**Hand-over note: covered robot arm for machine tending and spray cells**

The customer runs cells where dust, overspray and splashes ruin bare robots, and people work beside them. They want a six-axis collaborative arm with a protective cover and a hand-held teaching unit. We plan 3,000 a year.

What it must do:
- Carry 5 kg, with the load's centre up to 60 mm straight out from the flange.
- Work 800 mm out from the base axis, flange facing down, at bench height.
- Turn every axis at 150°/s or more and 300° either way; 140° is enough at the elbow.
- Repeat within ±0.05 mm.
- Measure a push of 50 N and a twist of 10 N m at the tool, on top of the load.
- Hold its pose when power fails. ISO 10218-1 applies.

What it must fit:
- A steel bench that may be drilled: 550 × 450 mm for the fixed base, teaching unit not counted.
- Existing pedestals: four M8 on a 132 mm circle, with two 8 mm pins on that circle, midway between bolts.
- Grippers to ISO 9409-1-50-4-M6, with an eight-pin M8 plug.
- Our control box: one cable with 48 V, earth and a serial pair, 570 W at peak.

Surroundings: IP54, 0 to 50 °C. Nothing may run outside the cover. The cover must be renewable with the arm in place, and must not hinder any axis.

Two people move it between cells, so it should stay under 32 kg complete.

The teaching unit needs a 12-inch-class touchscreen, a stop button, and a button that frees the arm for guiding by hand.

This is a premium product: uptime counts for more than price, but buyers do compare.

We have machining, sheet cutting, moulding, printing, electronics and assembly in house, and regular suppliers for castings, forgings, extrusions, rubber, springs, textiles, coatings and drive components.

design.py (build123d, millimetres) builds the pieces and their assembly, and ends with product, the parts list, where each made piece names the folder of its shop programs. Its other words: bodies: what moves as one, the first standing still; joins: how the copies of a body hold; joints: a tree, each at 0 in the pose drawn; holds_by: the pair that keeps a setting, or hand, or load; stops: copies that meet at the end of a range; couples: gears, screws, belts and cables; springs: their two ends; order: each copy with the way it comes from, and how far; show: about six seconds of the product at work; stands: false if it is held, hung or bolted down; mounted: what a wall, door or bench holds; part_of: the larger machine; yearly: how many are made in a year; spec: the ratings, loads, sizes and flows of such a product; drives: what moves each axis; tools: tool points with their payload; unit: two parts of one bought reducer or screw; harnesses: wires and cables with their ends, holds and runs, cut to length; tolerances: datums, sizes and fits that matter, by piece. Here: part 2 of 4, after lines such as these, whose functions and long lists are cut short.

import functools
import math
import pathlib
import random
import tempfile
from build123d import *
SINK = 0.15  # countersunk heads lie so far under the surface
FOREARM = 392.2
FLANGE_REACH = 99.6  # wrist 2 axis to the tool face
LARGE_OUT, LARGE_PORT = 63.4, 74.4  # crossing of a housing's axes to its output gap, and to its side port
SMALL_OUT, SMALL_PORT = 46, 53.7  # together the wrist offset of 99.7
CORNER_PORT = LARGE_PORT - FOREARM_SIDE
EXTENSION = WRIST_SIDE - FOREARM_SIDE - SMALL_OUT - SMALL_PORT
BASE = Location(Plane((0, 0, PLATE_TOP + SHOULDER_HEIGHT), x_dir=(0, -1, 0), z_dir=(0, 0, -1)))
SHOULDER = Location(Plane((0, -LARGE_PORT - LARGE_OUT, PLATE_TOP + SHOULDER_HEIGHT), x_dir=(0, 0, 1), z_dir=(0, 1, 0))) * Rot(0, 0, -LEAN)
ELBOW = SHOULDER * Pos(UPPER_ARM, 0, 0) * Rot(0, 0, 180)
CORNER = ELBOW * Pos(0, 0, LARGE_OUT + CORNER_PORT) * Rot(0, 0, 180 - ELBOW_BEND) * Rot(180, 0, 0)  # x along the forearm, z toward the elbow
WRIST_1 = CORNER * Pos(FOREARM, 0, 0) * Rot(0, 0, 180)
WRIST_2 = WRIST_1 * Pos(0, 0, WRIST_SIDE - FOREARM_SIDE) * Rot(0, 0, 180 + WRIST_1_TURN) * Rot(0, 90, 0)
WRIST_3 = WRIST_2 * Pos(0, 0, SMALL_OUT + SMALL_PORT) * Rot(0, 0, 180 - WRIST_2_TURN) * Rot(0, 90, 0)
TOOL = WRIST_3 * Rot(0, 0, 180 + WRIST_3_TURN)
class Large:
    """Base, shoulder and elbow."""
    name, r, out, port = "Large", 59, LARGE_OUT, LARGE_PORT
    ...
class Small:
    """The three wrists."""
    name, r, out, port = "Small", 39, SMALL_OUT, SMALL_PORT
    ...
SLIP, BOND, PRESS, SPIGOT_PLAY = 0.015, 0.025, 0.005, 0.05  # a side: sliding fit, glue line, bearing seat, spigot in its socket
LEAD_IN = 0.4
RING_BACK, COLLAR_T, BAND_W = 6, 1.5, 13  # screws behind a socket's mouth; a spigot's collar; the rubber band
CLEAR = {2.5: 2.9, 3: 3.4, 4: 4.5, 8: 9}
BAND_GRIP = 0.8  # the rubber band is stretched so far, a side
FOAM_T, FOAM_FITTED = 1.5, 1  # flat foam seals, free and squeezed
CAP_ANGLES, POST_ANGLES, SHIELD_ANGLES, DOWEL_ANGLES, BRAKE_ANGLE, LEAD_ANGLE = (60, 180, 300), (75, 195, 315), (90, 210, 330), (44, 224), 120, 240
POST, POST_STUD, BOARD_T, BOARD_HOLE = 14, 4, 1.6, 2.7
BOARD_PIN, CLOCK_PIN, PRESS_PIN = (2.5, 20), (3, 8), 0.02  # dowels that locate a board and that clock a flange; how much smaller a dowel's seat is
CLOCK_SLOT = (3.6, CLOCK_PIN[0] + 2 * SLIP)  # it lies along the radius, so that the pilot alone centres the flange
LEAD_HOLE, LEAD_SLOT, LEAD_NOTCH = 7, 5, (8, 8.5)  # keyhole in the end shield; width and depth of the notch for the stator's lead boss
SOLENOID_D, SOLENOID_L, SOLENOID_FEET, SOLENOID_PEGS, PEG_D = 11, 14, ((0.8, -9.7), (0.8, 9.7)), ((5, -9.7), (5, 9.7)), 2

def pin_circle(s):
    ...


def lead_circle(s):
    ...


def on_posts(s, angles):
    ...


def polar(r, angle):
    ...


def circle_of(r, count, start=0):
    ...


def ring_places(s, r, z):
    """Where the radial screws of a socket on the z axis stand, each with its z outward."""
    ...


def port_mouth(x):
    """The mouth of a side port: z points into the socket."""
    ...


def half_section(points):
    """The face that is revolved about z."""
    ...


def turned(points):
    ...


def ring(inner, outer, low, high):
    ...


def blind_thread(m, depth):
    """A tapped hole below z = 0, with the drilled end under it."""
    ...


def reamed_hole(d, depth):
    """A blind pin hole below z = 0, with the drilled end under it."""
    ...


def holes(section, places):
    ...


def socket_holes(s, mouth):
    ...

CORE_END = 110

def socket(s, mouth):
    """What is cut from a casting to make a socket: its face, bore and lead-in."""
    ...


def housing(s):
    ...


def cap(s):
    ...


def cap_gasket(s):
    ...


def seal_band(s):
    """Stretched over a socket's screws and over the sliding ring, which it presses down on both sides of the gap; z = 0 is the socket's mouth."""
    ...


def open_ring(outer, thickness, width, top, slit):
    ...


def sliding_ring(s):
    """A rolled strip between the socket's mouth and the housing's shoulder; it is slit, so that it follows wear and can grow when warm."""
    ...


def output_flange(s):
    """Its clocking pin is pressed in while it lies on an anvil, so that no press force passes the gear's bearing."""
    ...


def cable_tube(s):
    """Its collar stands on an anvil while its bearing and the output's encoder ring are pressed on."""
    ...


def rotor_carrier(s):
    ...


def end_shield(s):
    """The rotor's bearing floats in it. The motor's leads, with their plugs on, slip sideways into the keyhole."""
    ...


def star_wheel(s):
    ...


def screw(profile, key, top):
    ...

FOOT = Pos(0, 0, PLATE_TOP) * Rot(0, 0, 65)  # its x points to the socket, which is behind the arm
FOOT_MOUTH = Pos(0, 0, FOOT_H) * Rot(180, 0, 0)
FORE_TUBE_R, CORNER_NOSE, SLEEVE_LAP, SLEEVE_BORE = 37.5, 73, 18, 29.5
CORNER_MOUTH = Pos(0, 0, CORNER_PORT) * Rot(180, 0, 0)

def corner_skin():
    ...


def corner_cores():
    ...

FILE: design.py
def make_forearm_corner():
    skin, cuts = corner_skin(), [*corner_cores(), socket(Large, CORNER_MOUTH), socket(Small, port_mouth(CORNER_NOSE))]
    with BuildPart() as part:
        add(skin)
        split(bisect_by=Plane.XY.offset(CORNER_PORT), keep=Keep.BOTTOM)
        split(bisect_by=Plane.YZ.offset(CORNER_NOSE), keep=Keep.BOTTOM)
        for cut in cuts:
            add(cut, mode=Mode.SUBTRACT)
        add(socket_holes(Large, CORNER_MOUTH) + socket_holes(Small, port_mouth(CORNER_NOSE)), mode=Mode.SUBTRACT)
    return part.part


# ---------------------------------------------------------------- tool end, in the frame of wrist 3's output
TOOL_R, TOOL_GAP = 37.5, 87  # the gap lets the force sensor carry the flange alone
ISO_R, ISO_RISE, ISO_RECESS, ISO_DEPTH, ISO_CIRCLE, ISO_THREAD, ISO_PIN = 31.5, 6.5, 15.75, 6.2, 25, 8, 6  # ISO 9409-1-50-4-M6
SENSOR_Z, SENSOR_R, SENSOR_HUB, LIP_R, LIP_T = (79, 86), 34.5, 24, 27.5, 3
SENSOR_SCREWS, HUB_SCREWS, TOOL_POSTS = circle_of(31, 6, 30), circle_of(19.5, 4, 22.5) + circle_of(19.5, 4, 67.5), circle_of(20.5, 2, 90)
HUB_THREAD, HUB_PIN_DEPTH, TOOL_BOARD_Z, TOOL_BOARD_R = 6, 4.5, 74, 25
HUB_PIN, RIM_PIN = (-19.5, 0, SENSOR_Z[1] - 4), (-31, 0, SENSOR_Z[0] - LIP_T)  # dowels that clock the flange to the sensor, and this to the housing
OUTLET_X, OUTLET_FACE = TOOL_R - 0.5, 12  # spot face of the tool socket, M8 x 0.5
OUTLET = Pos(OUTLET_X, 0, 70.9) * Rot(0, 90, 0)
OUTLET_WALL, OUTLET_HOLE, OUTLET_FLAT = 2.8, 8.1, 12  # the socket goes in from within, with its plug on; its collar seats on a flat
TOOL_HOUSING = [(Small.spigot, SMALL_OUT, LEAD_IN), (Small.neck, SMALL_OUT), (Small.neck, SMALL_OUT + BAND_W - 1.4), (TOOL_R, SMALL_OUT + BAND_W - 1), (TOOL_R, TOOL_GAP - FOAM_FITTED, 0.3),
                (SENSOR_R + SLIP, TOOL_GAP - FOAM_FITTED, LEAD_IN), (SENSOR_R + SLIP, SENSOR_Z[0]), (LIP_R, SENSOR_Z[0]), (LIP_R, SENSOR_Z[0] - LIP_T), (Small.spigot - 0.8, SENSOR_Z[0] - LIP_T),
                (Small.spigot - 0.8, SMALL_OUT + 12), (Small.spigot, SMALL_OUT + 12)]
TOOL_FLANGE = [(0, SENSOR_Z[1]), (SENSOR_HUB + SLIP, SENSOR_Z[1]), (SENSOR_HUB + SLIP, SENSOR_Z[1] - 1.5, 0.3), (SENSOR_R - 1, SENSOR_Z[1] - 1.5), (SENSOR_R - 1, TOOL_GAP), (TOOL_R, TOOL_GAP, 0.3),
               (TOOL_R, FLANGE_REACH - ISO_RISE, 2), (ISO_R, FLANGE_REACH - ISO_RISE), (ISO_R, FLANGE_REACH, 1), (ISO_RECESS, FLANGE_REACH, 0.6), (ISO_RECESS, FLANGE_REACH - ISO_DEPTH), (0, FLANGE_REACH - ISO_DEPTH)]
TOOL_SEAL = (SENSOR_R - 1, TOOL_R - 0.3)  # radii of the foam ring in the gap; its steady push is zeroed out of the sensor
CUFF_GROOVE = (36.7, 58.2, 64.2)  # floor and flanks; the hoop in the jacket's last cuff runs in it
ISO_MOUTH = 9  # countersink of the four threads


def make_tool_housing():
    floor, low, high = CUFF_GROOVE
    with BuildPart() as part:
        revolve(half_section(TOOL_HOUSING), Axis.Z)
        revolve(half_section([(floor, low), (floor + 1, low), (floor + 1, high), (floor, high)]), Axis.Z, mode=Mode.SUBTRACT)
        add(socket_holes(Small, Pos(0, 0, SMALL_OUT)), mode=Mode.SUBTRACT)
        add(holes(half_section([(0, 3), (OUTLET_FACE / 2, 3), (OUTLET_FACE / 2, 0), (OUTLET_HOLE / 2, 0), (OUTLET_HOLE / 2, -5), (0, -5)]), [OUTLET]), mode=Mode.SUBTRACT)
        with BuildSketch(Plane.XY.offset(SMALL_OUT)):
            with Locations((OUTLET_X - OUTLET_WALL - OUTLET_FLAT / 2, 0)):
                SlotCenterToCenter(OUTLET_FLAT, OUTLET_FLAT, rotation=90)
        extrude(amount=SENSOR_Z[0] - LIP_T - SMALL_OUT, mode=Mode.SUBTRACT)
        with Locations(RIM_PIN):
            Cylinder((CLOCK_PIN[0] - PRESS_PIN) / 2, 2 * LIP_T, mode=Mode.SUBTRACT)
        with Locations(*[(*p, SENSOR_Z[0] - LIP_T / 2) for p in SENSOR_SCREWS]):
            Cylinder(CLEAR[3] / 2, LIP_T, mode=Mode.SUBTRACT)
    return part.part


def make_tool_flange():
    bolts = [Pos(*p, FLANGE_REACH) for p in circle_of(ISO_CIRCLE, 4, 45)]
    with BuildPart() as part:
        revolve(half_section(TOOL_FLANGE), Axis.Z)
        add(holes(blind_thread(6, ISO_THREAD), bolts), mode=Mode.SUBTRACT)
        add(holes(half_section([(0, 0), (ISO_MOUTH / 2, 0), (0, -ISO_MOUTH / 2)]), bolts), mode=Mode.SUBTRACT)
        add(holes(reamed_hole(ISO_PIN, ISO_DEPTH), [Pos(ISO_CIRCLE, 0, FLANGE_REACH)]), mode=Mode.SUBTRACT)
        add(holes(blind_thread(3, HUB_THREAD), [Pos(*p, SENSOR_Z[1]) * Rot(180, 0, 0) for p in HUB_SCREWS]), mode=Mode.SUBTRACT)
        add(holes(reamed_hole(CLOCK_PIN[0] - PRESS_PIN, HUB_PIN_DEPTH), [Pos(*HUB_PIN[:2], SENSOR_Z[1]) * Rot(180, 0, 0)]), mode=Mode.SUBTRACT)
    return part.part


def make_tool_seal():
    return ring(*TOOL_SEAL, 0, FOAM_T)


def make_force_sensor():
    """Rim, four gauged spokes and hub, with two posts for the tool board and two slots that slide over the dowels"""
    low, high = SENSOR_Z
    with BuildPart() as part:
        with BuildSketch(Plane.XY.offset(low)):
            Circle(SENSOR_R)
            Circle(LIP_R, mode=Mode.SUBTRACT)
            with PolarLocations(SENSOR_HUB + 2, 4, 45):
                Rectangle(8, 5)
        extrude(amount=5)
        revolve(half_section([(0, low), (SENSOR_HUB, low), (SENSOR_HUB, high, 0.4), (0, high)]), Axis.Z)
        with BuildSketch(Plane.XY.offset(low)):
            with Locations(*TOOL_POSTS):
                Circle(2.5)
                Circle(1.25, mode=Mode.SUBTRACT)
        extrude(amount=TOOL_BOARD_Z - low)
        with Locations(*[(*p, low + 1) for p in TOOL_POSTS]):
            Cylinder(1.25, 2, mode=Mode.SUBTRACT)
        with Locations(*[(*p, high) for p in HUB_SCREWS]):
            Hole(CLEAR[3] / 2, high - low)
        with Locations(*[(*p, high) for p in SENSOR_SCREWS]):
            Hole(1.5, high - low)
        with BuildSketch(Plane.XY.offset(low)):
            with Locations(HUB_PIN[:2], RIM_PIN[:2]):
                SlotOverall(*CLOCK_SLOT)
        extrude(amount=high - low, mode=Mode.SUBTRACT)
    return part.part


# ---------------------------------------------------------------- boards
TIE_BRIDGE, TIE_SLOT = 3, (4, 1.6)
ANCHOR_T, ANCHOR_FOOT = 0.5, 2  # strip and solder feet of a tie anchor
ANCHOR_H = TIE_SLOT[1] + ANCHOR_T
# Radius and angle of the anchors to which the bus is tied, as it comes from the side port and from the cable tube
TIES = {Large: {"port": (40, 0), "tube": (30, 36)}, Small: {"port": (23, 0), "tube": (14.5, 138)}}
TOOL_TIE = (10, 90)
EARTH_POSTS = {Large: {"port": 315, "tube": 75}, Small: {"port": 315, "tube": 195}}  # the standoff on which each bus's earth core ends
# The sockets J1, J2 and so on of a drive board, as x, y and turn
PLUGS = {Large: {"48 V in": (44, 16, 110), "48 V out": (44, -13, -110), "Motor": (12, -42.5, 90), "Brake": (-4, 37, 0), "Data port": (33, -11, 0), "Data tube": (39, 25, 0), "Thermistor": (-31, -30, 0), "Wrists": (16.7, 31.5, 90)},
         Small: {"48 V in": (29.3, 8.8, -90), "48 V out": (-23.8, 3.8, 180), "Motor": (3, -28, 0), "Brake": (0, 29, 0), "Data port": (27, -10.5, 0), "Data tube": (-25.6, -16.6, 0), "Thermistor": (-6, -29.5, 0)}}


def tie_place(r, angle):
    return Rot(0, 0, angle) * Pos(r, 0)


def make_tie_anchor():
    """A bridge that is soldered on top of a drive board: the tie passes through it, and nothing reaches under the board to the encoder rings."""
    span, height = TIE_SLOT
    with BuildPart() as part:
        Box(span + 2 * ANCHOR_FOOT, TIE_BRIDGE, ANCHOR_T, align=(Align.CENTER, Align.CENTER, Align.MIN))
        Box(span + 2 * ANCHOR_T, TIE_BRIDGE, ANCHOR_H, align=(Align.CENTER, Align.CENTER, Align.MIN))
        fillet(part.edges().filter_by(Axis.Y).group_by(Axis.Z)[-1], 1.5 * ANCHOR_T)
        Box(span, TIE_BRIDGE, 2 * height, mode=Mode.SUBTRACT)
    return part.part


def drive_board_outline(s):
    """Round, with holes for the tube and the dowels, and notches for the wires, the solenoid and the cap's posts."""
    with BuildSketch() as outline:
        Circle(s.board_r)
        for angle, start, width in ((0, s.board_r - 1, 8), (LEAD_ANGLE, lead_circle(s), LEAD_HOLE + 0.5), (BRAKE_ANGLE, pin_circle(s), SOLENOID_D + 1.5), *[(a, s.post_circle, 8) for a in CAP_ANGLES]):
            with PolarLocations(start + 15, 1, angle):
                SlotCenterToCenter(30, width, mode=Mode.SUBTRACT)
        with Locations(*on_posts(s, DOWEL_ANGLES)):
            Circle(BOARD_PIN[0] / 2 + BOND, mode=Mode.SUBTRACT)
        Circle(s.tube_bearing[0] + 0.8, mode=Mode.SUBTRACT)
    return outline.sketch


def board(outline, places, hole):
    with BuildPart() as part:
        extrude(outline, BOARD_T)
        with Locations(*places):
            Hole(hole / 2)
    return part.part


def drive_board(s):
    return board(drive_board_outline(s), on_posts(s, POST_ANGLES), BOARD_HOLE)


def tool_board_outline():
    with BuildSketch() as outline:
        Circle(TOOL_BOARD_R)
        with Locations((-TOOL_BOARD_R, 0)):  # the sensor's leads come up here
            SlotCenterToCenter(6, 8, mode=Mode.SUBTRACT)
        with Locations(*[tie_place(*TOOL_TIE) * Pos(0, side * (TIE_BRIDGE + TIE_SLOT[1]) / 2) for side in (1, -1)]):
            SlotOverall(*TIE_SLOT, mode=Mode.SUBTRACT)
    return outline.sketch


def make_tool_board():
    return board(tool_board_outline(), TOOL_POSTS, BOARD_HOLE)


# ---------------------------------------------------------------- teach pendant, about the middle of its screen
PENDANT_H, PENDANT_SEAM, PENDANT_RIM, SHELL = 50, 38, 25, 2.5
PENDANT_HALF, PENDANT_FOOT, PENDANT_SHOULDER, PENDANT_HEAD, PENDANT_CROWN = 150, -100, 105, 131, 62
# A sponge cord lies in a groove of the back's rim; the front's tongue enters the groove and squeezes the cord by 35%
SEAL_D, SEAL_INSET, SEAL_GROOVE, BACK_RIM = 2, 2, 2.6, 4
TONGUE, TONGUE_INSET = 1.3, 1.15
BELLY, BELLY_TOP = 42, 8  # the back draws in so far
WALL_ROUND, ROOT_ROUND = SHELL / 2, 0.6  # the back's inside corners, between walls and at the roots of ribs and posts; an outside corner is a wall larger
SCREEN, SCREEN_BEVEL, DISPLAY, DISPLAY_TOP = (260, 162), 4, (272, 171, 8), 45.5
SCREEN_RIM = 1.5  # the bevel round the screen rises so far over the face
BEZEL_LAND = 3  # for the foam tape that seals the screen
SCREEN_RIBS = [(x, y) for x in (-136, 136) for y in (-65, 0, 65)]  # they carry the screen, and press it on the tape
STOP_AT, POWER_AT, BUTTON_HOLE = (-27, 105), (24, 105), 16.2
FREE_AT, FREE_WELL = (58, 98), 4  # the free-drive button lies sunk in the back
SHELL_SCREWS = [(side * x, y) for x, y in ((130, -92), (45, -92), (118, 96)) for side in (-1, 1)]
PENDANT_BOARD, PENDANT_BOARD_AT, PENDANT_POSTS = (100, 56), (0, 30, 11), [(x, y) for x in (-45, 45) for y in (-23, 23)]
CORD_Z, CORD_NECK, CORD_D, BOOT_L, BOOT_SQUEEZE = 30, 10, 7.5, 28, 0.2


def pendant_outline(z, inset, head=None):
    """The outline at height z, drawn in by inset; at the head by another amount, if that is given."""
    head = inset if head is None else head
    x, foot, top = PENDANT_HALF - inset, PENDANT_FOOT + inset, PENDANT_HEAD - head
    crown = PENDANT_CROWN - 0.145 * head
    shoulder = top - (x - crown) * (PENDANT_HEAD - PENDANT_SHOULDER) / (PENDANT_HALF - PENDANT_CROWN)
    with BuildSketch(Plane.XY.offset(z)) as outline:
        Polygon((-x, foot), (x, foot), (x, shoulder), (crown, top), (-crown, top), (-x, shoulder), align=None)
        corners = outline.vertices().group_by(Axis.Y)
        fillet(corners[0] + corners[1], 17 - min(inset, 9))
        fillet(outline.vertices().group_by(Axis.Y)[-1], 90 - head)
    return outline.sketch


def shell_body(levels):
    sections = [pendant_outline(*level) for level in levels]
    with BuildPart() as body:
        loft(sections, ruled=True)
    return body.part


def window(z, more):
    with BuildSketch(Plane.XY.offset(z)) as outline:
        RectangleRounded(SCREEN[0] + 2 * more, SCREEN[1] + 2 * more, 1.5 + more / 2)
    return outline.sketch


@functools.cache
def front_outside():
    body, tongue, crest = shell_body([(PENDANT_SEAM, 0), (PENDANT_H, 0.6)]), front_tongue(), PENDANT_H + SCREEN_RIM
    rim, bevel = [window(PENDANT_H, SCREEN_BEVEL + 0.8), window(crest, SCREEN_BEVEL + 0.2)], [window(DISPLAY_TOP, 0), window(crest, SCREEN_BEVEL - 1)]
    with BuildPart() as part:
        add(body)
        fillet(part.edges().group_by(Axis.Z)[-1], 7)
        loft(rim)
        loft(bevel, mode=Mode.SUBTRACT)
        add(tongue)
    return part.part


def rim_band(outer, inner):
    """A band along the seam; each of its two sides is given by its heights and insets."""
    outside, inside = shell_body(outer), shell_body(inner)
    with BuildPart() as band:
        add(outside)
        add(inside, mode=Mode.SUBTRACT)
    return band.part


def front_tongue():
    tip = PENDANT_SEAM - TONGUE
    return rim_band([(tip, TONGUE_INSET + 0.15), (PENDANT_SEAM, TONGUE_INSET)], [(tip, 2 * SEAL_INSET - TONGUE_INSET - 0.15), (PENDANT_SEAM, 2 * SEAL_INSET - TONGUE_INSET)])


@functools.cache
def seal_groove():
    floor, over = PENDANT_SEAM - SEAL_GROOVE, PENDANT_SEAM + 1
    return rim_band(*([(floor, SEAL_INSET + side * (SEAL_D / 2 - 0.05)), (over, SEAL_INSET + side * SEAL_D / 2)] for side in (-1, 1)))


@functools.cache
def front_room():
    under = PENDANT_H - SHELL
    body, bezel = shell_body([(PENDANT_SEAM, SHELL + 0.5), (under, SHELL + 0.7)]), [window(DISPLAY_TOP, BEZEL_LAND), window(PENDANT_H, BEZEL_LAND + SCREEN_BEVEL)]
    with BuildPart() as room:
        add(body)
        fillet(room.edges().group_by(Axis.Z)[-1], 7 - SHELL)
        loft(bezel, mode=Mode.SUBTRACT)
        boss = half_section([(1.2, PENDANT_SEAM), (3, PENDANT_SEAM), (3.3, PENDANT_H), (0, PENDANT_H), (0, under - 0.3), (1.1, under - 0.3)])
        add(holes(boss, [Pos(*p) for p in SHELL_SCREWS]), mode=Mode.SUBTRACT)
        with Locations((*STOP_AT, under), (*POWER_AT, under)):
            Cylinder(BUTTON_HOLE / 2, 2 * SHELL)
    return room.part


def make_pendant_front():
    outside, room = front_outside(), front_room()
    with BuildPart() as part:
        add(outside)
        add(room, mode=Mode.SUBTRACT)
    return part.part


def cord_notch(width, y0, y1, top=PENDANT_SEAM):
    """Round below and open to the seam."""
    with BuildPart() as notch:
        with BuildSketch(Plane.XZ.offset(-y1)):
            with Locations((0, CORD_Z)):
                Circle(width / 2)
            Polygon((-width / 2, CORD_Z), (width / 2, CORD_Z), (width / 2 + 0.05 * (top - CORD_Z), top), (-width / 2 - 0.05 * (top - CORD_Z), top), align=None)
        extrude(amount=y1 - y0)
    return notch.part


def level_edges(part, z):
    return [edge for edge in part.edges() if all(abs((edge @ t).Z - z) < 0.01 for t in (0, 0.5, 1))]


@functools.cache
def back_outside():
    body, floor = shell_body([(0, BELLY, BELLY_TOP), (PENDANT_RIM - 3, 4, 3), (PENDANT_RIM, 1), (PENDANT_SEAM, 0)]), PENDANT_SEAM - SHELL
    with BuildPart() as part:
        add(body)
        add(holes(half_section([(0, 0), (13, 0), (11, FREE_WELL), (0, FREE_WELL)]), [Pos(*FREE_AT)]), mode=Mode.SUBTRACT)
        fillet(level_edges(part, 0), WALL_ROUND + SHELL)
        fillet(level_edges(part, FREE_WELL), WALL_ROUND)
        add(holes(half_section([(0, 0), (3.7, 0), (3.1, floor), (0, floor)]), [Pos(*p) for p in SHELL_SCREWS]), mode=Mode.SUBTRACT)
    return part.part


@functools.cache
def back_room():
    knee = PENDANT_RIM + 0.4
    body = shell_body([(SHELL, BELLY + 0.7, BELLY_TOP + 2), (PENDANT_RIM - 1, 5.6, 5.3), (knee, BACK_RIM + 0.2), (PENDANT_SEAM, BACK_RIM)])
    notch, (x, y, top) = cord_notch(CORD_NECK, PENDANT_FOOT - 1, PENDANT_FOOT + 6, PENDANT_H) & back_outside(), PENDANT_BOARD_AT
    groove = seal_groove()
    with BuildPart() as room:
        add(body)
        seat = half_section([(0, 0), (15.8, 0), (12.5, FREE_WELL + SHELL), (BUTTON_HOLE / 2, FREE_WELL + SHELL), (BUTTON_HOLE / 2, FREE_WELL), (0, FREE_WELL)])
        add(holes(seat, [Pos(*FREE_AT)]), mode=Mode.SUBTRACT)
        fillet(level_edges(room, SHELL) + level_edges(room, knee), WALL_ROUND)
        fillet(max(level_edges(room, FREE_WELL + SHELL), key=lambda edge: edge.length), WALL_ROUND + SHELL)
        with BuildSketch():
            with Locations(*SCREEN_RIBS):
                Rectangle(28, 1.9)
        extrude(amount=DISPLAY_TOP - DISPLAY[2], taper=0.6, mode=Mode.SUBTRACT)
        fillet([edge for edge in room.edges(Select.NEW) if abs((edge @ 0).Z - (edge @ 1).Z) > 0.01], ROOT_ROUND)
        add(notch)
        tower = half_section([(0, 0), (6.4, 0), (5.8, PENDANT_SEAM), (1.7, PENDANT_SEAM), (1.7, PENDANT_SEAM - SHELL), (0, PENDANT_SEAM - SHELL)])
        add(holes(tower, [Pos(*p) for p in SHELL_SCREWS]), mode=Mode.SUBTRACT)
        post = half_section([(0, 0), (3.2, 0), (3, top), (1.2, top), (1.1, SHELL), (0, SHELL)])
        add(holes(post, [Pos(x + dx, y + dy) for dx, dy in PENDANT_POSTS]), mode=Mode.SUBTRACT)
        fillet(room.edges(Select.LAST).filter_by(GeomType.CIRCLE).group_by(SortBy.RADIUS)[-1], ROOT_ROUND)
        add(groove)
    return room.part


def make_pendant_back():
    outside, room = back_outside(), back_room()
    with BuildPart() as part:
        add(outside)
        add(room, mode=Mode.SUBTRACT)
    return part.part


def pendant_board_outline():
    with BuildSketch() as outline:
        RectangleRounded(*PENDANT_BOARD, 3)
    return outline.sketch


def make_pendant_board():
    return board(pendant_board_outline(), PENDANT_POSTS, 3.2)


def make_touchscreen():
    with BuildPart() as part:
        with BuildSketch(Plane.XY.offset(-DISPLAY[2])):
            Rectangle(*DISPLAY[:2])
        extrude(amount=DISPLAY[2] - FOAM_FITTED)
    return part.part


def make_screen_tape():
    outer, inner = window(0, BEZEL_LAND), window(0, 0)
    with BuildPart() as part:
        extrude(outer, FOAM_T)
        extrude(inner, FOAM_T, mode=Mode.SUBTRACT)
    return part.part


def make_pendant_gasket():
    """Sponge cord, glued to a ring; the groove grips it, and it runs unbroken across the cord's boot"""
    path = pendant_outline(PENDANT_SEAM - SEAL_GROOVE + SEAL_D / 2, SEAL_INSET).wire()
    with BuildPart() as part:
        with BuildSketch(Plane(path @ 0, z_dir=path % 0)):
            Circle(SEAL_D / 2)
        sweep(path=path)
    return part.part


def make_cord_boot():
    """The cable's moulded-on strain relief. Its neck fills the notch of the back shell up to the seam and carries the groove on; the front wedges it in."""
    neck, groove = cord_notch(CORD_NECK + 2 * BOOT_SQUEEZE, PENDANT_FOOT - 1, PENDANT_FOOT + BACK_RIM + 1, PENDANT_SEAM + BOOT_SQUEEZE), seal_groove()
    with BuildPart() as part:
        add(neck)
        add(groove, mode=Mode.SUBTRACT)
        with Locations(Pos(0, PENDANT_FOOT, CORD_Z) * Rot(90, 0, 0)):
            Cone(7, 5.5, BOOT_L, align=(Align.CENTER, Align.CENTER, Align.MIN))
            with Locations((0, 1, -BACK_RIM - 1.5)):
                Box(16, 11, 2.2)
            Cylinder(CORD_D / 2, 3 * BOOT_L, mode=Mode.SUBTRACT)
    return part.part


STOP_DEEP, STOP_TRAVEL, POWER_DEEP = 26, 3, 20


def make_stop_body():
    """Yellow collar, threaded neck and the block with two opening contacts."""
    return turned([(0, -STOP_DEEP), (7.5, -STOP_DEEP), (7.5, -9.5), (8, -9.5), (8, 0), (19, 0), (19, 1), (14, 5), (6.1, 5), (6.1, -4), (0, -4)])


def make_stop_head():
    with BuildPart() as part:
        revolve(half_section([(0, -1), (6, -1), (6, 5 + STOP_TRAVEL), (14, 5 + STOP_TRAVEL, 1), (14, 21, 2), (0, 22)]), Axis.Z)
        with Locations((0, 0, 15)):
            with PolarLocations(14.6, 16):
                Cylinder(1.2, 16, mode=Mode.SUBTRACT)
    return part.part


def make_push_button():
    """Body and cap are drawn as one"""
    return turned([(0, -POWER_DEEP), (7, -POWER_DEEP), (7, -9.5), (8, -9.5), (8, 0), (9.5, 0), (9, 1.5), (7, 1.5), (6.6, 0.8), (6.2, 1.5), (0, 1.8)])


def make_button_nut():
    with BuildPart() as part:
        Cylinder(10.5, 4, align=(Align.CENTER, Align.CENTER, Align.MAX))
        with PolarLocations(10.5, 12):
            Hole(0.9)
        Hole(8)
    return part.part


def tapping_screw(length):
    return screw([(0, -length), (0.3, -length), (1.45, 2.3 - length), (1.45, 0), (2.75, 0), (2.75, 1.4), (1.8, 2.4), (0, 2.4)], 2, 2.4)


# ---------------------------------------------------------------- the joint pieces in their two sizes
def make_large_housing():
    return housing(Large)


def make_large_cap():
    return cap(Large)


def make_large_cap_gasket():
    return cap_gasket(Large)


def make_large_seal_band():
    return seal_band(Large)


def make_large_sliding_ring():
    return sliding_ring(Large)


def make_large_output_flange():
    return output_flange(Large)


def make_large_cable_tube():
    return cable_tube(Large)


def make_large_rotor_carrier():
    return rotor_carrier(Large)


def make_large_end_shield():
    return end_shield(Large)


def make_large_star_wheel():
    return star_wheel(Large)


def make_large_drive_board():
    return drive_board(Large)


def make_small_housing():
    return housing(Small)


def make_small_cap():
    return cap(Small)


def make_small_cap_gasket():
    return cap_gasket(Small)


def make_small_seal_band():
    return seal_band(Small)


def make_small_sliding_ring():
    return sliding_ring(Small)


def make_small_output_flange():
    return output_flange(Small)


def make_small_cable_tube():
    return cable_tube(Small)


def make_small_rotor_carrier():
    return rotor_carrier(Small)


def make_small_end_shield():
    return end_shield(Small)


def make_small_star_wheel():
    return star_wheel(Small)


def make_small_drive_board():
    return drive_board(Small)


# ---------------------------------------------------------------- jacket
# Nine sections of two panels each. The left panel laps over the right; one seam is sewn, the other closed by hook-and-loop tape. A section rides on
# one link, in that link's joint frame. At each joint a ring with two grooves grips the seal band: one section's elastic lies fast in the first
# groove, and a stiff hoop in the next one's cuff turns freely in the second
# Each panel is cut flat, with its seam allowance and its hems, which case the elastics and carry the hoops; gathers and folds come of the sewing.
# A row is one ring of cloth: its two seam points (x, z), its height toward +y and -y, its fullness, and the depth of its gathers.
CLOTH, SEAM_WELT = 0.8, 1.5  # thickness
SEAM_LAP, SEAM_STEPS, HEM = 6, 3, 18  # the seam's allowance, and the steps across that lie flat under it; what is turned in at a cuff
ALONG, ACROSS = 40, 50  # steps along a panel and across it
CREASES, SAG, GATHER_REACH = 110, 2.5, 30  # tries at a lesser fold; how far the cloth sags between folds; how far gathers run from a cuff
ELASTIC_T, ELASTIC_W, ELASTIC_GRIP = 1.3, 6, 0.25
PLACKET_W, PLACKET_T = 19, 1.2
RING_FLOOR, RING_RIB, RIB_W, RING_GRIP, RING_SLIT = 0.9, 2.3, 1.2, 0.2, 1.5  # the jacket ring's grooves and ribs, over the housing's radius
RING_SPREAD = BAND_GRIP + RING_GRIP  # band and jacket ring are drawn as moulded; on the stretched band the ring stands so much wider, a side
HOOP_T, HOOP_W, HOOP_PLAY, HOOP_SLIT = 1.5, 5, 0.25, 0.5
INNER_PLACKETS = ("Forearm sleeve", "Wrist wrap")  # these open at their short seam
FLAP_AT, FLAP_LEAN = (-50, 30, 0), 18  # in the frame of wrist 2
FLAP_WAY = (-math.cos(math.radians(FLAP_LEAN)), math.sin(math.radians(FLAP_LEAN)), 0)


def cuff_x(x, r, gather):
    return (x, r, x, -r, r, r, 2, gather)


def cuff_z(z, r, gather):
    return (r, z, -r, z, r, r, 2, gather)


FOREARM_WAIST = (120, 39, 120, -41, 38.8, 55, 2.1, 4)  # gathered underneath only
JACKET = {
    "Base skirt": (BASE, [
        cuff_z(77, 61.35, 3), cuff_z(84, 61.6, 4), (73, 95, -71, 95, 74, 77, 2, 8),
        (92, 114, -86, 114, 88, 100, 2, 8), (96, 128, -90, 128, 90, 104, 2, 6), (96, 139, -90, 139, 89, 103, 2, 5)]),
    "Base hood": (BASE, [
        cuff_z(75, 62.7, 3), (62.8, 70, -64, 66, 65, 63, 2, 5), (62.8, 67, -88, 34, 87, 73, 2.2, 6),
        (62.8, 65.2, -104, -23, 109, 81, 2.3, 3), (62.9, 64, -73, -69, 106, 81, 2.6, 1), (63.6, 63, -8, -83, 95, 79, 2.6, 2),
        (64.6, 62.2, 48, -85, 84, 74, 2.4, 3), (66, 61.6, 63, -68, 64, 63, 2, 3), cuff_x(69, 61.35, 2.5)]),
    "Shoulder hood": (SHOULDER, [
        cuff_z(67.5, 62.8, 2), (64, 64.5, -68, 61, 68, 69, 2, 2.5), (69, 62.5, -78, 42, 87, 83, 2.2, 2),
        (76, 62, -85, -25, 106, 86, 2.1, 0), (84, 62, -62, -92, 112, 87, 2.4, 0), (92, 62, 9, -99, 107, 85, 2.3, 2),
        (104, 60, 83, -85, 94, 77, 2.1, 6), (130, 53, 127, -63, 71, 61, 2, 8), cuff_x(149, 45, 5),
        cuff_x(156, 44.3, 4)]),
    "Upper sleeve": (SHOULDER, [
        cuff_x(156, 44.3, 4), cuff_x(162, 44.6, 5), (190, 57, 190, -64, 54, 57, 2, 6),
        (228, 68, 228, -70, 61, 72, 2, 2), (262, 64, 268, -66, 58, 69, 2, 3), (290, 51, 292, -60, 52, 53, 2, 5),
        cuff_x(304, 44.6, 4), cuff_x(309, 44.3, 4)]),
    "Elbow hood": (ELBOW, [
        cuff_z(67.5, 62.8, 2), (64, 64, -64, 59, 70, 64, 2, 2), (70, 62.5, -67, 38, 108, 65, 2.2, 2),
        (78, 62, -69, -27, 112, 66, 2.2, 0), (84, 62, -53, -67, 114, 72, 2.8, 0), (90, 62, 9, -79, 108, 74, 3.7, 0),
        (95, 60, 80, -82, 88, 69, 2.3, 2), (102, 54, 102, -66, 59, 57, 2, 4), cuff_x(111, 45, 4),
        cuff_x(116, 44.3, 4)]),
    "Forearm hood": (CORNER, [
        cuff_z(62, 61.35, 2.5), (61.6, 56, -61.6, 55, 63, 61.6, 2, 3), (66, 50, -67, 31, 97, 67, 2.1, 3),
        (72, 48, -58, -36, 93, 65, 2.2, 2), (78, 47, 3, -59, 67, 66, 2.1, 3), (88, 46, 68, -56, 52, 63, 2, 6),
        (104, 43, 102, -49, 47, 58, 2, 6), (114, 40, 114, -42, 39.5, 56, 2.1, 4), FOREARM_WAIST]),
    "Forearm sleeve": (CORNER, [
        FOREARM_WAIST, (126, 40, 126, -42, 39.5, 56, 2.1, 4), (142, 44, 142, -48, 45, 57, 2.1, 6),
        (200, 47, 205, -55, 51, 55, 2, 6), (280, 47, 300, -57, 50, 53, 2, 3), (330, 45, 372, -73, 52, 52, 2.6, 0),
        (343, 45, 432, -61, 54, 51, 3, 0), (347, 46, 440, 0, 50, 48, 2.4, 1), (349.2, 50, 435.2, 46, 43, 43, 2, 2),
        (349.4, 56, 435, 56, 42.8, 42.8, 2, 2)]),
    "Wrist wrap": (WRIST_2, [
        cuff_x(67, 41.35, 2), (61, 41.4, 61, -42, 42, 41.6, 2, 2), (57, 41.6, 46, -79, 60, 45, 2.5, 0.5),
        (54.5, 41.9, -2, -98, 73, 45, 2.55, 0), (52.5, 42.3, -48, -82, 80, 45.5, 2.35, 0), (50.5, 43, -60, -24, 65, 48, 2.3, 1),
        (48, 43.6, -57, 26, 52, 44, 2.2, 4.5), (43.5, 45.4, -48, 42, 46, 43.5, 2, 3), cuff_z(48, 42.9, 2.5), cuff_z(50, 42.8, 2.5)]),
    "Wrist hood": (WRIST_3, [
        cuff_x(48.5, 41.35, 3), (44.5, 41.5, 43.5, -45, 42.5, 44, 2, 2), (42.5, 42.2, 35, -68, 48, 66, 2.5, 1),
        (41.3, 43.6, -8, -77, 48, 82, 2.7, 0), (40.6, 45.5, -49, -50, 45, 82, 2.7, 0), (40.3, 48, -72, -6, 45, 78, 2.4, 0),
        (40, 53, -57, 42, 46, 60, 2.1, 1.5), cuff_z(58.5, 39.9, 4), cuff_z(63.7, 39.8, 4)]),
}
# What each section must clear: a barrel about z, by its radius and depth, and a tube about x.
WITHIN = {"Base skirt": (77, 0, 0), "Base hood": (63, 75, 62), "Shoulder hood": (63, 75, 62), "Upper sleeve": (0, 0, 45), "Elbow hood": (63, 75, 62),
          "Forearm hood": (61, 50, 42), "Forearm sleeve": (440, 61, 42), "Wrist wrap": (43, 60, 42), "Wrist hood": (43, 60, 42)}

# Main folds: the height, then three points (along, round); along runs from 0 to 1, round from 0 to 2 over both panels.
FOLDS = {
    "Base hood": [
        (12, 0.68, 0.66, 0.95, 0.46, 0.0, 0.02), (9, 0.68, 0.66, 0.8, 0.7, 0.88, 0.76), (9, 0.47, 0.72, 0.57, 0.6, 0.62, 0.5),
        (11, 0.38, 0.58, 0.75, 0.44, 0.68, 0.2), (8, 0.88, 0.76, 0.95, 0.68, 1.0, 0.54)],
    "Shoulder hood": [
        (14, 0.95, 1.46, 0.78, 1.42, 0.68, 1.34), (13, 0.97, 1.36, 0.85, 1.32, 0.72, 1.26), (11, 0.93, 1.58, 0.82, 1.64, 0.65, 1.68),
        (9, 0.95, 1.26, 0.85, 1.22, 0.78, 1.14), (9, 0.7, 1.28, 0.7, 1.14, 0.65, 0.98), (10, 0.55, 1.3, 0.62, 1.1, 0.57, 0.92),
        (11, 0.5, 1.26, 0.5, 1.14, 0.5, 0.98), (9, 0.9, 0.74, 0.78, 0.76, 0.68, 0.82), (6, 0.95, 0.96, 0.68, 0.94, 0.45, 0.88),
        (8, 0.53, 1.66, 0.47, 1.44, 0.42, 1.28)],
    "Upper sleeve": [
        (12, 0.9, 1.54, 0.57, 1.4, 0.28, 1.3), (10, 0.6, 1.34, 0.53, 1.26, 0.47, 1.18), (7, 0.85, 1.12, 0.53, 1.12, 0.15, 1.1),
        (8, 1.0, 0.78, 0.57, 0.84, 0.23, 0.86), (9, 0.88, 1.62, 0.55, 1.58, 0.15, 1.54), (9, 0.95, 1.34, 0.78, 1.26, 0.65, 1.16)],
    "Elbow hood": [
        (13, 0.35, 1.02, 0.53, 0.78, 0.78, 0.76), (16, 0.33, 1.0, 0.45, 0.72, 0.68, 0.62), (15, 0.33, 0.92, 0.35, 0.62, 0.45, 0.34),
        (12, 0.68, 0.88, 0.68, 0.98, 0.7, 1.16), (13, 0.72, 1.16, 0.78, 0.8, 0.85, 0.48), (8, 0.38, 1.04, 0.55, 1.1, 0.7, 1.22),
        (7, 0.5, 0.84, 0.5, 0.88, 0.5, 0.96), (8, 0.6, 0.84, 0.62, 0.92, 0.62, 1.04)],
    "Forearm hood": [
        (11, 0.12, 1.4, 0.03, 1.82, 0.57, 1.98), (10, 0.12, 1.56, 0.33, 1.72, 0.8, 1.78), (10, 0.0, 1.88, 0.12, 2.04, 0.68, 2.2)],
    "Forearm sleeve": [
        (8, 0.28, 1.7, 0.12, 1.64, 0.0, 1.72), (8, 0.28, 1.92, 0.15, 1.86, 0.0, 1.78), (8, 0.28, 0.14, 0.15, 0.08, 0.0, -0.02),
        (8, 0.25, 0.3, 0.12, 0.24, 0.0, 0.1)],
    "Wrist wrap": [
        (11, 0.95, 1.16, 0.8, 1.24, 0.65, 1.24), (9, 0.95, 1.1, 0.88, 1.1, 0.78, 1.08), (7, 0.95, 0.98, 0.9, 0.98, 0.85, 0.94),
        (8, 0.93, 0.92, 0.88, 0.88, 0.8, 0.82), (7, 0.5, 1.22, 0.57, 0.98, 0.5, 0.82), (8, 0.33, 1.66, 0.8, 1.42, 0.7, 1.4),
        (5, 0.82, 0.9, 0.78, 0.92, 0.7, 0.96)],
    "Wrist hood": [
        (8, 0.75, 0.78, 0.8, 1.06, 0.88, 1.24), (8, 0.88, 1.24, 0.88, 1.42, 0.78, 1.66), (9, 0.65, 0.64, 0.82, 0.74, 0.9, 0.82),
        (8, 0.7, 1.02, 0.8, 1.04, 0.9, 1.08), (7, 0.72, 0.88, 0.82, 0.92, 0.9, 0.96), (9, 0.75, 0.58, 0.78, 0.58, 0.9, 0.66),
        (9, 0.88, 1.68, 0.78, 1.7, 0.68, 1.68), (7, 0.85, 1.24, 0.8, 1.34, 0.72, 1.44)],
}


def even_rows(rows):
    """ALONG + 1 rows at even steps, on curves that pass through the given ones and never overshoot them."""
    steps = [6 + math.dist(a[:6], b[:6]) for a, b in zip(rows, rows[1:])]
    rates = [[(v - u) / h for u, v in zip(a, b)] for a, b, h in zip(rows, rows[1:], steps)]
    slopes = [rates[0], *([2 * p * q / (p + q) if p * q > 0 else 0 for p, q in zip(a, b)] for a, b in zip(rates, rates[1:])), rates[-1]]
    out = []
    for i in range(ALONG + 1):
        s, k = i * sum(steps) / ALONG, 0
        while k < len(steps) - 1 and s > steps[k]:
            s, k = s - steps[k], k + 1
        t, h = s / steps[k], steps[k]
        out.append([(1 + 2 * t) * (1 - t) ** 2 * a + t * (1 - t) ** 2 * h * p + t * t * (3 - 2 * t) * b + t * t * (t - 1) * h * q
                    for a, b, p, q in zip(rows[k], rows[k + 1], slopes[k], slopes[k + 1])])
    return out


def toward(a, b):
    return b[0] - a[0], b[1] - a[1], b[2] - a[2]


def moved(point, way, amount):
    return point[0] + way[0] * amount, point[1] + way[1] * amount, point[2] + way[2] * amount


def outward(grid, rows):
    """The outward normal at each point of a panel, kept in the plane of the cuff or seam that the point lies on."""
    normals = []
    for i, (line, (xa, za, xb, zb, *_)) in enumerate(zip(grid, rows)):
        ways = []
        for j in range(ACROSS + 1):
            a, b, c = (za - zb, 0, xb - xa) if i in (0, ALONG) else toward(grid[i - 1][j], grid[i + 1][j])
            x, y, z = toward(line[max(j - 1, 0)], line[min(j + 1, ACROSS)])
            if j in (0, ACROSS):
                x = z = 0
            ways.append((b * z - c * y, c * x - a * z, a * y - b * x))
        sign = math.copysign(1, ways[ACROSS // 2][1] * line[ACROSS // 2][1])
        normals.append([moved((0, 0, 0), way, sign / math.hypot(*way)) for way in ways])
    return normals


def smooth_panel(rows, side):
    grid = []
    for xa, za, xb, zb, plus, minus, full, _ in rows:
        line = []
        for j in range(ACROSS + 1):
            c, s = math.cos(math.pi * j / ACROSS), math.sin(math.pi * j / ACROSS) * (j < ACROSS)
            r = (abs(c) ** full + s ** full) ** (-1 / full)
            line.append(((xa + xb + (xa - xb) * r * c) / 2, (plus if side > 0 else -minus) * r * s, (za + zb + (za - zb) * r * c) / 2))
        grid.append(line)
    return grid


@functools.cache
def crests(name):
    """Points along each fold of a section, with the fold's height there; it dies away at both ends."""
    rows, chance, folds = even_rows(JACKET[name][1]), random.Random(name), list(FOLDS.get(name, []))
    grid = [left + right[-2::-1] for left, right in zip(smooth_panel(rows, 1), smooth_panel(rows, -1))]

    def on_cloth(u, v):
        (i, s), (j, t) = divmod(min(max(u, 0), 0.999) * ALONG, 1), divmod(v % 2 * ACROSS, 1)
        return [sum(grid[int(i) + a][int(j) + b][k] * abs(1 - a - s) * abs(1 - b - t) for a in (0, 1) for b in (0, 1)) for k in range(3)]

    def crest(height, u0, v0, u1, v1, u2, v2):
        shares = [(k / 30, (1 - k / 30) * (1 - k / 15), 4 * k / 30 * (1 - k / 30), k / 30 * (k / 15 - 1)) for k in range(31)]
        return [(on_cloth(a * u0 + b * u1 + c * u2, a * v0 + b * v1 + c * v2), height * math.sin(0.3 + t * (math.pi - 0.6))) for t, a, b, c in shares]

    lines = [crest(*fold) for fold in folds]
    for _ in range(CREASES):  # lesser folds, wherever the cloth is still smooth
        u, v, (du, dv) = chance.uniform(0.15, 0.85), chance.uniform(0, 2), polar(chance.uniform(0.12, 0.28), chance.gauss(10, 30))
        line = crest(chance.uniform(5, 10), u - du, v - dv, u, v + chance.uniform(-0.04, 0.04), u + du, v + dv)
        if all(math.dist(line[15][0], point) > 20 for other in lines for point, _ in other):
            lines.append(line)
    return lines


def folded(name, point):
    """How far the folds lift a point, and where to they draw it: cloth runs up into a fold, and sags toward the arm between folds."""
    barrel, depth, tube = WITHIN[name]
    x, y, z = point
    slack = min(math.hypot(max(math.hypot(x, y) - barrel, 0), max(-z - depth, 0)), math.hypot(min(x, 0), y, z) - tube)
    lift, drawn = 0, point
    for line in crests(name):
        off, top, height = min((math.dist(point, top), top, height) for top, height in line)
        lift += (height * max(1 - math.hypot(off, 2) / (7 + height), 0) ** 1.3) ** 3
        drawn = moved(drawn, toward(drawn, top), 0.045 * height * math.exp(-(off / 8) ** 2))
    return 1.25 * lift ** (1 / 3) - min(max(0.5 * slack, 0), SAG), drawn


def pleats(chance):
    """The height of the gathers across a cuff."""
    heights = []
    while len(heights) < ACROSS:
        width, height = chance.randint(2, 4), chance.uniform(0.75, 1.05)
        heights += [height * width / 4 * math.sin(math.pi * k / width) ** 2 for k in range(width)]
    return heights


def under_flap(point):
    """The wrist wrap lies flat where its flap is sewn on."""
    _, up, out = FLAP_PLANE.to_local_coords(Vector(point))
    return moved(point, FLAP_WAY, -max(out + CLOTH - 0.7 * max(up - 5, 0), 0))


def lapped(line, under=None):
    """A line across a panel, with its ends laid flat for the seams; those of the left panel go on over the right one's outer face."""
    flat = list(line)
    for end, step in ((0, 1), (ACROSS, -1)):
        x, _, z = (under or line)[end]
        for k in range(2 if under else SEAM_STEPS + 1):
            flat[end + step * k] = (x, -SEAM_LAP if under and k == 0 else line[end + step * k][1], z)
    return flat


@functools.cache
def panel_faces(name, side):
    """The points of a panel's inner and outer face."""
    _, rows = JACKET[name]
    bent = (rows[0][0] == rows[0][2]) != (rows[-1][0] == rows[-1][2])
    rows, chance = even_rows(rows), random.Random(name + str(side))
    fine, grid, inner = pleats(chance), smooth_panel(rows, side), []
    for i, (line, normals) in enumerate(zip(grid, outward(grid, rows))):
        points = []
        for j, (point, normal) in enumerate(zip(line, normals)):
            from_cuff, seam = min(math.dist(point, grid[k][j]) for k in (0, -1)), j in (0, ACROSS)
            free, (lift, drawn) = max(min(1, from_cuff / 25 - 0.2), 0), folded(name, point)
            lift = free * (lift + SEAM_WELT * seam) + rows[i][7] * (0.4 if seam else fine[j]) * math.exp(-(from_cuff / GATHER_REACH) ** 2)
            x, y, z = moved(point, toward(point, drawn), free)
            point = moved((x, point[1] if min(j, ACROSS - j) <= SEAM_STEPS else y, z), normal, lift * (min(1, (3.5 * j / ACROSS) ** 2) if bent else 1))
            points.append(under_flap(point) if name == "Wrist wrap" else point)
        inner.append(lapped(points, panel_faces(name, -1)[1][i] if side > 0 else None))
    return inner, [[moved(p, n, CLOTH) for p, n in zip(*pair)] for pair in zip(inner, outward(inner, rows))]


def draped(rings, turn=ACROSS):
    """The facets between closed rings of points; their diagonals change hand at the point turn."""
    return [facet for a, b in zip(rings, rings[1:]) for j in range(len(a)) for facet in
            (((a[j - 1], a[j], b[j]), (a[j - 1], b[j], b[j - 1])) if j <= turn else ((a[j - 1], a[j], b[j - 1]), (a[j], b[j], b[j - 1])))]


def cross(a, b):
    return a[1] * b[2] - a[2] * b[1], a[2] * b[0] - a[0] * b[2], a[0] * b[1] - a[1] * b[0]


def unit(way):
    return moved((0, 0, 0), way, 1 / math.hypot(*way))


def sides(facet):
    return list(zip(facet, (*facet[1:], facet[0])))


def facet_plane(facet):
    """Its first corner, its normal, and two ways within it."""
    normal = unit([sum(c) for c in zip(*(cross(toward(facet[0], a), toward(a, b)) for a, b in sides(facet)))])
    along = unit(toward(*facet[:2]))
    return *facet[0], *normal, *along, *cross(normal, along)


def polyhedron(facets):
    """The solid within flat facets that all run the same way round. Neighbours share their corners and creases, so the skin is closed as it is listed."""
    corners = list(dict.fromkeys(point for facet in facets for point in facet))
    creases = [(a, b) for facet in facets for a, b in sides(facet) if a < b]
    count = len(corners) + len(creases) + 2 * len(facets) + 1
    number = {item: count - k for k, item in enumerate(corners + creases)}

    def row(*values):
        return " ".join(map(str, values))

    table = ["CASCADE Topology V1, (c) Matra-Datavision", "Locations 0", "Curve2ds 0",
             f"Curves {len(creases)}", *(row(1, *a, *unit(toward(a, b))) for a, b in creases), "Polygon3D 0", "PolygonOnTriangulations 0",
             f"Surfaces {len(facets)}", *(row(1, *facet_plane(facet)) for facet in facets), "Triangulations 0", f"TShapes {count}",
             *(f"Ve\n1e-7 {row(*point)} 0 0\n\n0101101 *" for point in corners),
             *(f"Ed\n1e-7 1 1 0 1 {k} 0 0 {math.dist(a, b)} 0\n\n0101000 +{number[a]} 0 -{number[b]} 0 *" for k, (a, b) in enumerate(creases, 1))]
    for k, facet in enumerate(facets):
        rim = row(*(f"+{number[a, b]} 0" if a < b else f"-{number[b, a]} 0" for a, b in sides(facet)))
        table += [f"Wi\n\n0101100 {rim} *", f"Fa\n0 1e-7 {k + 1} 0\n\n0101000 +{2 * (len(facets) - k) + 1} 0 *"]
    table += ["Sh\n\n0101100", *(f"+{2 * k} 0" for k in range(len(facets), 0, -1)), "*", "+1 0"]
    with tempfile.TemporaryDirectory() as folder:
        skin = pathlib.Path(folder, "skin.brep")
        skin.write_text("\n".join(table))
        return Solid(import_brep(skin))


def faceted(rings, turn=ACROSS, end_facets=lambda ring: [ring]):
    return polyhedron([*draped(rings, turn), *(facet[::-1] for facet in end_facets(rings[0])), *end_facets(rings[-1])])


def jacket_panel(name, side):
    """The cloth runs flat from crease to crease"""
    return faceted([inner + outer[::-1] for inner, outer in zip(*panel_faces(name, side))])


def placket(name):
    """Hook-and-loop tape faced with the jacket's cloth, as it lies on a section's open seam; one half is sewn to each panel. Both are drawn as one"""
    (inner, left), (_, right) = ([[line[::-1 if name in INNER_PLACKETS else 1] for line in face] for face in panel_faces(name, side)] for side in (1, -1))
    reach, rings = min(k for k in range(SEAM_STEPS, ACROSS) if all(abs(line[-k - 1][1]) > PLACKET_W / 2 + 0.3 for line in left + right)), []
    for under, a, b in zip(inner, left, right):
        line = a[-reach - 1:] + b[-SEAM_STEPS - 1:-reach - 2:-1]
        rings.append(line + [moved(point, toward(under[-1], a[-1]), PLACKET_T / CLOTH) for point in reversed(line)])
    strip = faceted(rings, reach)
    with BuildPart() as part:
        add(strip)
        Box(3 * FOREARM, PLACKET_W, FOREARM, mode=Mode.INTERSECT)
    return part.part


# Top-stitched tapes and tabs: section and side, the steps along and across that each lies on, and the plane that a tape follows if it crosses those.
TRIM_W = 6
TRIMS = {"Base hood seam": ("Base hood", 1, (11, 32), (17, 38), Plane.XY), "Shoulder hood seam": ("Shoulder hood", 1, (12, 37), (41, 42), None),
         "Upper sleeve seam": ("Upper sleeve", -1, (7, 37), (42, 43), None), "Elbow hood seam": ("Elbow hood", 1, (13, 33), (38, 39), None),
         "Wrist wrap lower seam": ("Wrist wrap", 1, (6, 26), (30, 46), Plane.XY.offset(-66)), "Wrist wrap upper seam": ("Wrist wrap", -1, (6, 26), (30, 46), Plane.XY.offset(-66)),
         "Wrist hood seam": ("Wrist hood", 1, (22, 36), (27, 45), Plane((0, 25, 25), z_dir=(0, 1, 1))),
         "Wrist hood tab": ("Wrist hood", -1, (32, 35), (17, 34), None), "Upper sleeve tab": ("Upper sleeve", -1, (1, 6), (38, 44), None), "Shoulder hood tab": ("Shoulder hood", -1, (36, 39), (38, 44), None)}


def trim(name):
    section, side, (first, last), (near, far), plane = TRIMS[name]
    thickness, rings = PLACKET_T if name.endswith("tab") else CLOTH, []
    for under, line in list(zip(*panel_faces(section, side)))[first:last + 1]:
        pairs = list(zip(under, line))[near:far + 1]
        rings.append([p for _, p in pairs] + [moved(p, toward(q, p), thickness / CLOTH) for q, p in reversed(pairs)])
    patch = faceted(rings, far - near, lambda end: [facet for k in range(far - near) for facet in ((end[k], end[k + 1], end[-k - 2]), (end[k], end[-k - 2], end[-k - 1]))])
    with BuildPart() as part:
        add(patch)
        if plane:
            with Locations(Location(plane)):
                Box(FOREARM, FOREARM, TRIM_W, mode=Mode.INTERSECT)
    return part.part


# The wrap's lengthwise flap and the strip that backs its hook-and-loop tape; x runs back along the wrist, y up.
FLAP_PLANE = Plane(FLAP_AT, x_dir=(0, 0, -1), z_dir=FLAP_WAY)
FLAP_PLACE = WRIST_2 * Location(FLAP_PLANE)
FLAP = [(-47, -3), (-47, -27), (-19, -43), (27, -62), (53, -75), (79, -78), (72, -12), (21, -12), (-2, -8), (-25, 0)]
FLAP_STRIP = [*FLAP[:2], (-22, -28), (21, -37), (74, -39), *FLAP[6:]]
STRIP_T = 1.5


def cloth_cut(outline, thickness):
    with BuildPart() as part:
        with BuildSketch():
            Polygon(*outline, align=None)
        extrude(amount=thickness)
    return part.part


def elastic(r, width=ELASTIC_W):
    """A loop of woven elastic tape, stretched over a round of radius r."""
    return ring(r - ELASTIC_GRIP, r + ELASTIC_T, -width / 2, width / 2)


RING_HALF = 1.5 * RIB_W + ELASTIC_W


def jacket_ring_skin(s):
    """Three ribs and two grooves, about the middle rib."""
    floor, rib, flank = s.r + RING_FLOOR, s.r + RING_RIB, 0.12
    half = [(rib, RIB_W / 2 - flank), (floor, RIB_W / 2), (floor, RING_HALF - RIB_W), (rib, RING_HALF - RIB_W + flank), (rib, RING_HALF - flank), (floor, RING_HALF), (floor, CORE_END), (0, CORE_END)]
    return turned([*[(r, -z) for r, z in reversed(half)], *half])


def jacket_ring_core(s):
    bore = s.r + 0.1 - RING_GRIP
    return turned([(0, -RING_HALF), (bore, -RING_HALF), (bore + RING_GRIP, RING_HALF), (0, RING_HALF)])


def jacket_ring_slit(s):
    with BuildPart() as slit:
        with Locations((0, s.r, 0)):
            Box(RING_SLIT, 8, 2 * RING_HALF)
    return slit.part


def jacket_ring(s):
    """It springs open at its slit to go round the joint; the elastic then draws it into the rubber band."""
    skin, cuts = jacket_ring_skin(s), [jacket_ring_core(s), jacket_ring_slit(s)]
    with BuildPart() as part:
        add(skin)
        Cylinder(2 * s.r, 2 * RING_HALF, mode=Mode.INTERSECT)
        for cut in cuts:
            add(cut, mode=Mode.SUBTRACT)
    return part.part


HOOPS = {"Large cuff hoop": Large.r + RING_FLOOR + RING_SPREAD, "Small cuff hoop": Small.r + RING_FLOOR + RING_SPREAD, "Tool cuff hoop": CUFF_GROOVE[0]}  # the floor that each runs round


def hoop_r(name):
    return HOOPS[name] + HOOP_PLAY + HOOP_T


def cuff_hoop(name):
    """A rolled strip, stitched to the inside of a cuff so that it runs bare. Its ends butt where the section's tape closes, so it can't be drawn tight on its groove."""
    return open_ring(hoop_r(name), HOOP_T, HOOP_W, HOOP_W / 2, HOOP_SLIT)


def make_large_jacket_ring():
    return jacket_ring(Large)


def make_small_jacket_ring():
    return jacket_ring(Small)


def make_large_cuff_hoop():
    return cuff_hoop("Large cuff hoop")


def make_small_cuff_hoop():
    return cuff_hoop("Small cuff hoop")


def make_tool_cuff_hoop():
    return cuff_hoop("Tool cuff hoop")


def make_wrist_flap():
    return cloth_cut(FLAP, CLOTH)


def make_flap_strip():
    return cloth_cut(FLAP_STRIP, STRIP_T)


def make_base_skirt_left():
    return jacket_panel("Base skirt", 1)


def make_base_skirt_right():
    return jacket_panel("Base skirt", -1)


def make_base_hood_left():
    return jacket_panel("Base hood", 1)


def make_base_hood_right():
    return jacket_panel("Base hood", -1)


def make_shoulder_hood_left():
    return jacket_panel("Shoulder hood", 1)


def make_shoulder_hood_right():
    return jacket_panel("Shoulder hood", -1)


def make_upper_sleeve_left():
    return jacket_panel("Upper sleeve", 1)


def make_upper_sleeve_right():
    return jacket_panel("Upper sleeve", -1)


def make_elbow_hood_left():
    return jacket_panel("Elbow hood", 1)


def make_elbow_hood_right():
    return jacket_panel("Elbow hood", -1)


def make_forearm_hood_left():
    return jacket_panel("Forearm hood", 1)


def make_forearm_hood_right():
    return jacket_panel("Forearm hood", -1)


def make_forearm_sleeve_left():
    return jacket_panel("Forearm sleeve", 1)


def make_forearm_sleeve_right():
    return jacket_panel("Forearm sleeve", -1)


def make_wrist_wrap_left():
    return jacket_panel("Wrist wrap", 1)


def make_wrist_wrap_right():
    return jacket_panel("Wrist wrap", -1)


def make_wrist_hood_left():
    return jacket_panel("Wrist hood", 1)


def make_wrist_hood_right():
    return jacket_panel("Wrist hood", -1)


# ---------------------------------------------------------------- where each copy stands, and how it gets there
LINKS = ["ground", "shoulder link", "upper arm", "forearm", "wrist 1 link", "wrist 2 link", "tool end"]
PLACES, BODIES, JOINS, MOUNTS = {}, {link: [] for link in LINKS}, [], {}
EXTENSION_PLACE = WRIST_2 * port_mouth(SMALL_PORT)
RATIO = 100
# Size, frame and link of each housing; the socket that its output enters, and the link of that.
AXES = {
    "base": (Large, BASE, "shoulder link", FOOT * FOOT_MOUTH, "ground"),
    "shoulder": (Large, SHOULDER, "upper arm", BASE * port_mouth(LARGE_PORT), "shoulder link"),
    "elbow": (Large, ELBOW, "upper arm", CORNER * CORNER_MOUTH, "forearm"),
    "wrist 1": (Small, WRIST_1, "forearm", EXTENSION_PLACE * Pos(0, 0, -EXTENSION), "wrist 1 link"),
    "wrist 2": (Small, WRIST_2, "wrist 1 link", WRIST_3 * port_mouth(SMALL_PORT), "wrist 2 link"),
    "wrist 3": (Small, WRIST_3, "wrist 2 link", TOOL * Pos(0, 0, SMALL_OUT), "tool end"),
}
OF = {axis: {} for axis in AXES}  # the copies in each joint, by their plain names


def at(frame, x=0, y=0, z=0):
    return [round(c, 3) for c in (frame * Pos(x, y, z)).position]


def way(frame, x=0, y=0, z=0):
    return [round(c, 6) for c in ((frame * Pos(x, y, z)).position - frame.position).normalized()]


def fit(name, place, body):
    """Sets one more copy of a piece, and gives its name."""
    PLACES.setdefault(name, []).append(place)
    BODIES.setdefault(body, []).append(f"{name}-{len(PLACES[name])}")
    return BODIES[body][-1]


def put(copies, frame, travel):
    """A step of the order: the copies come in along the frame's z, from below if travel is negative."""
    return {"put": copies, "from": way(frame, z=travel), "travel": abs(travel)}


def screws(name, frame, points, body, travel=150):
    return put([fit(name, frame * Pos(*p), body) for p in points], frame, travel)


def locked(m, length):
    return f"Screw M{m}x{length} with thread lock"


def ring_screws(s, mouth, body):
    name = f"Countersunk screw M{s.ring_m}x{s.ring_length} with thread lock"
    return [screws(name, mouth * place, [(0, 0)], body, 20) for place in ring_places(s, s.neck - SINK, RING_BACK)]


def band(s, mouth, body, neck):
    copy = fit(f"{s.name} seal band", mouth, body)
    JOINS.append([copy, neck, "press"])  # it is stretched on by hand and rolls back off the screws
    return {"put": [copy], "in_place": "opened"}
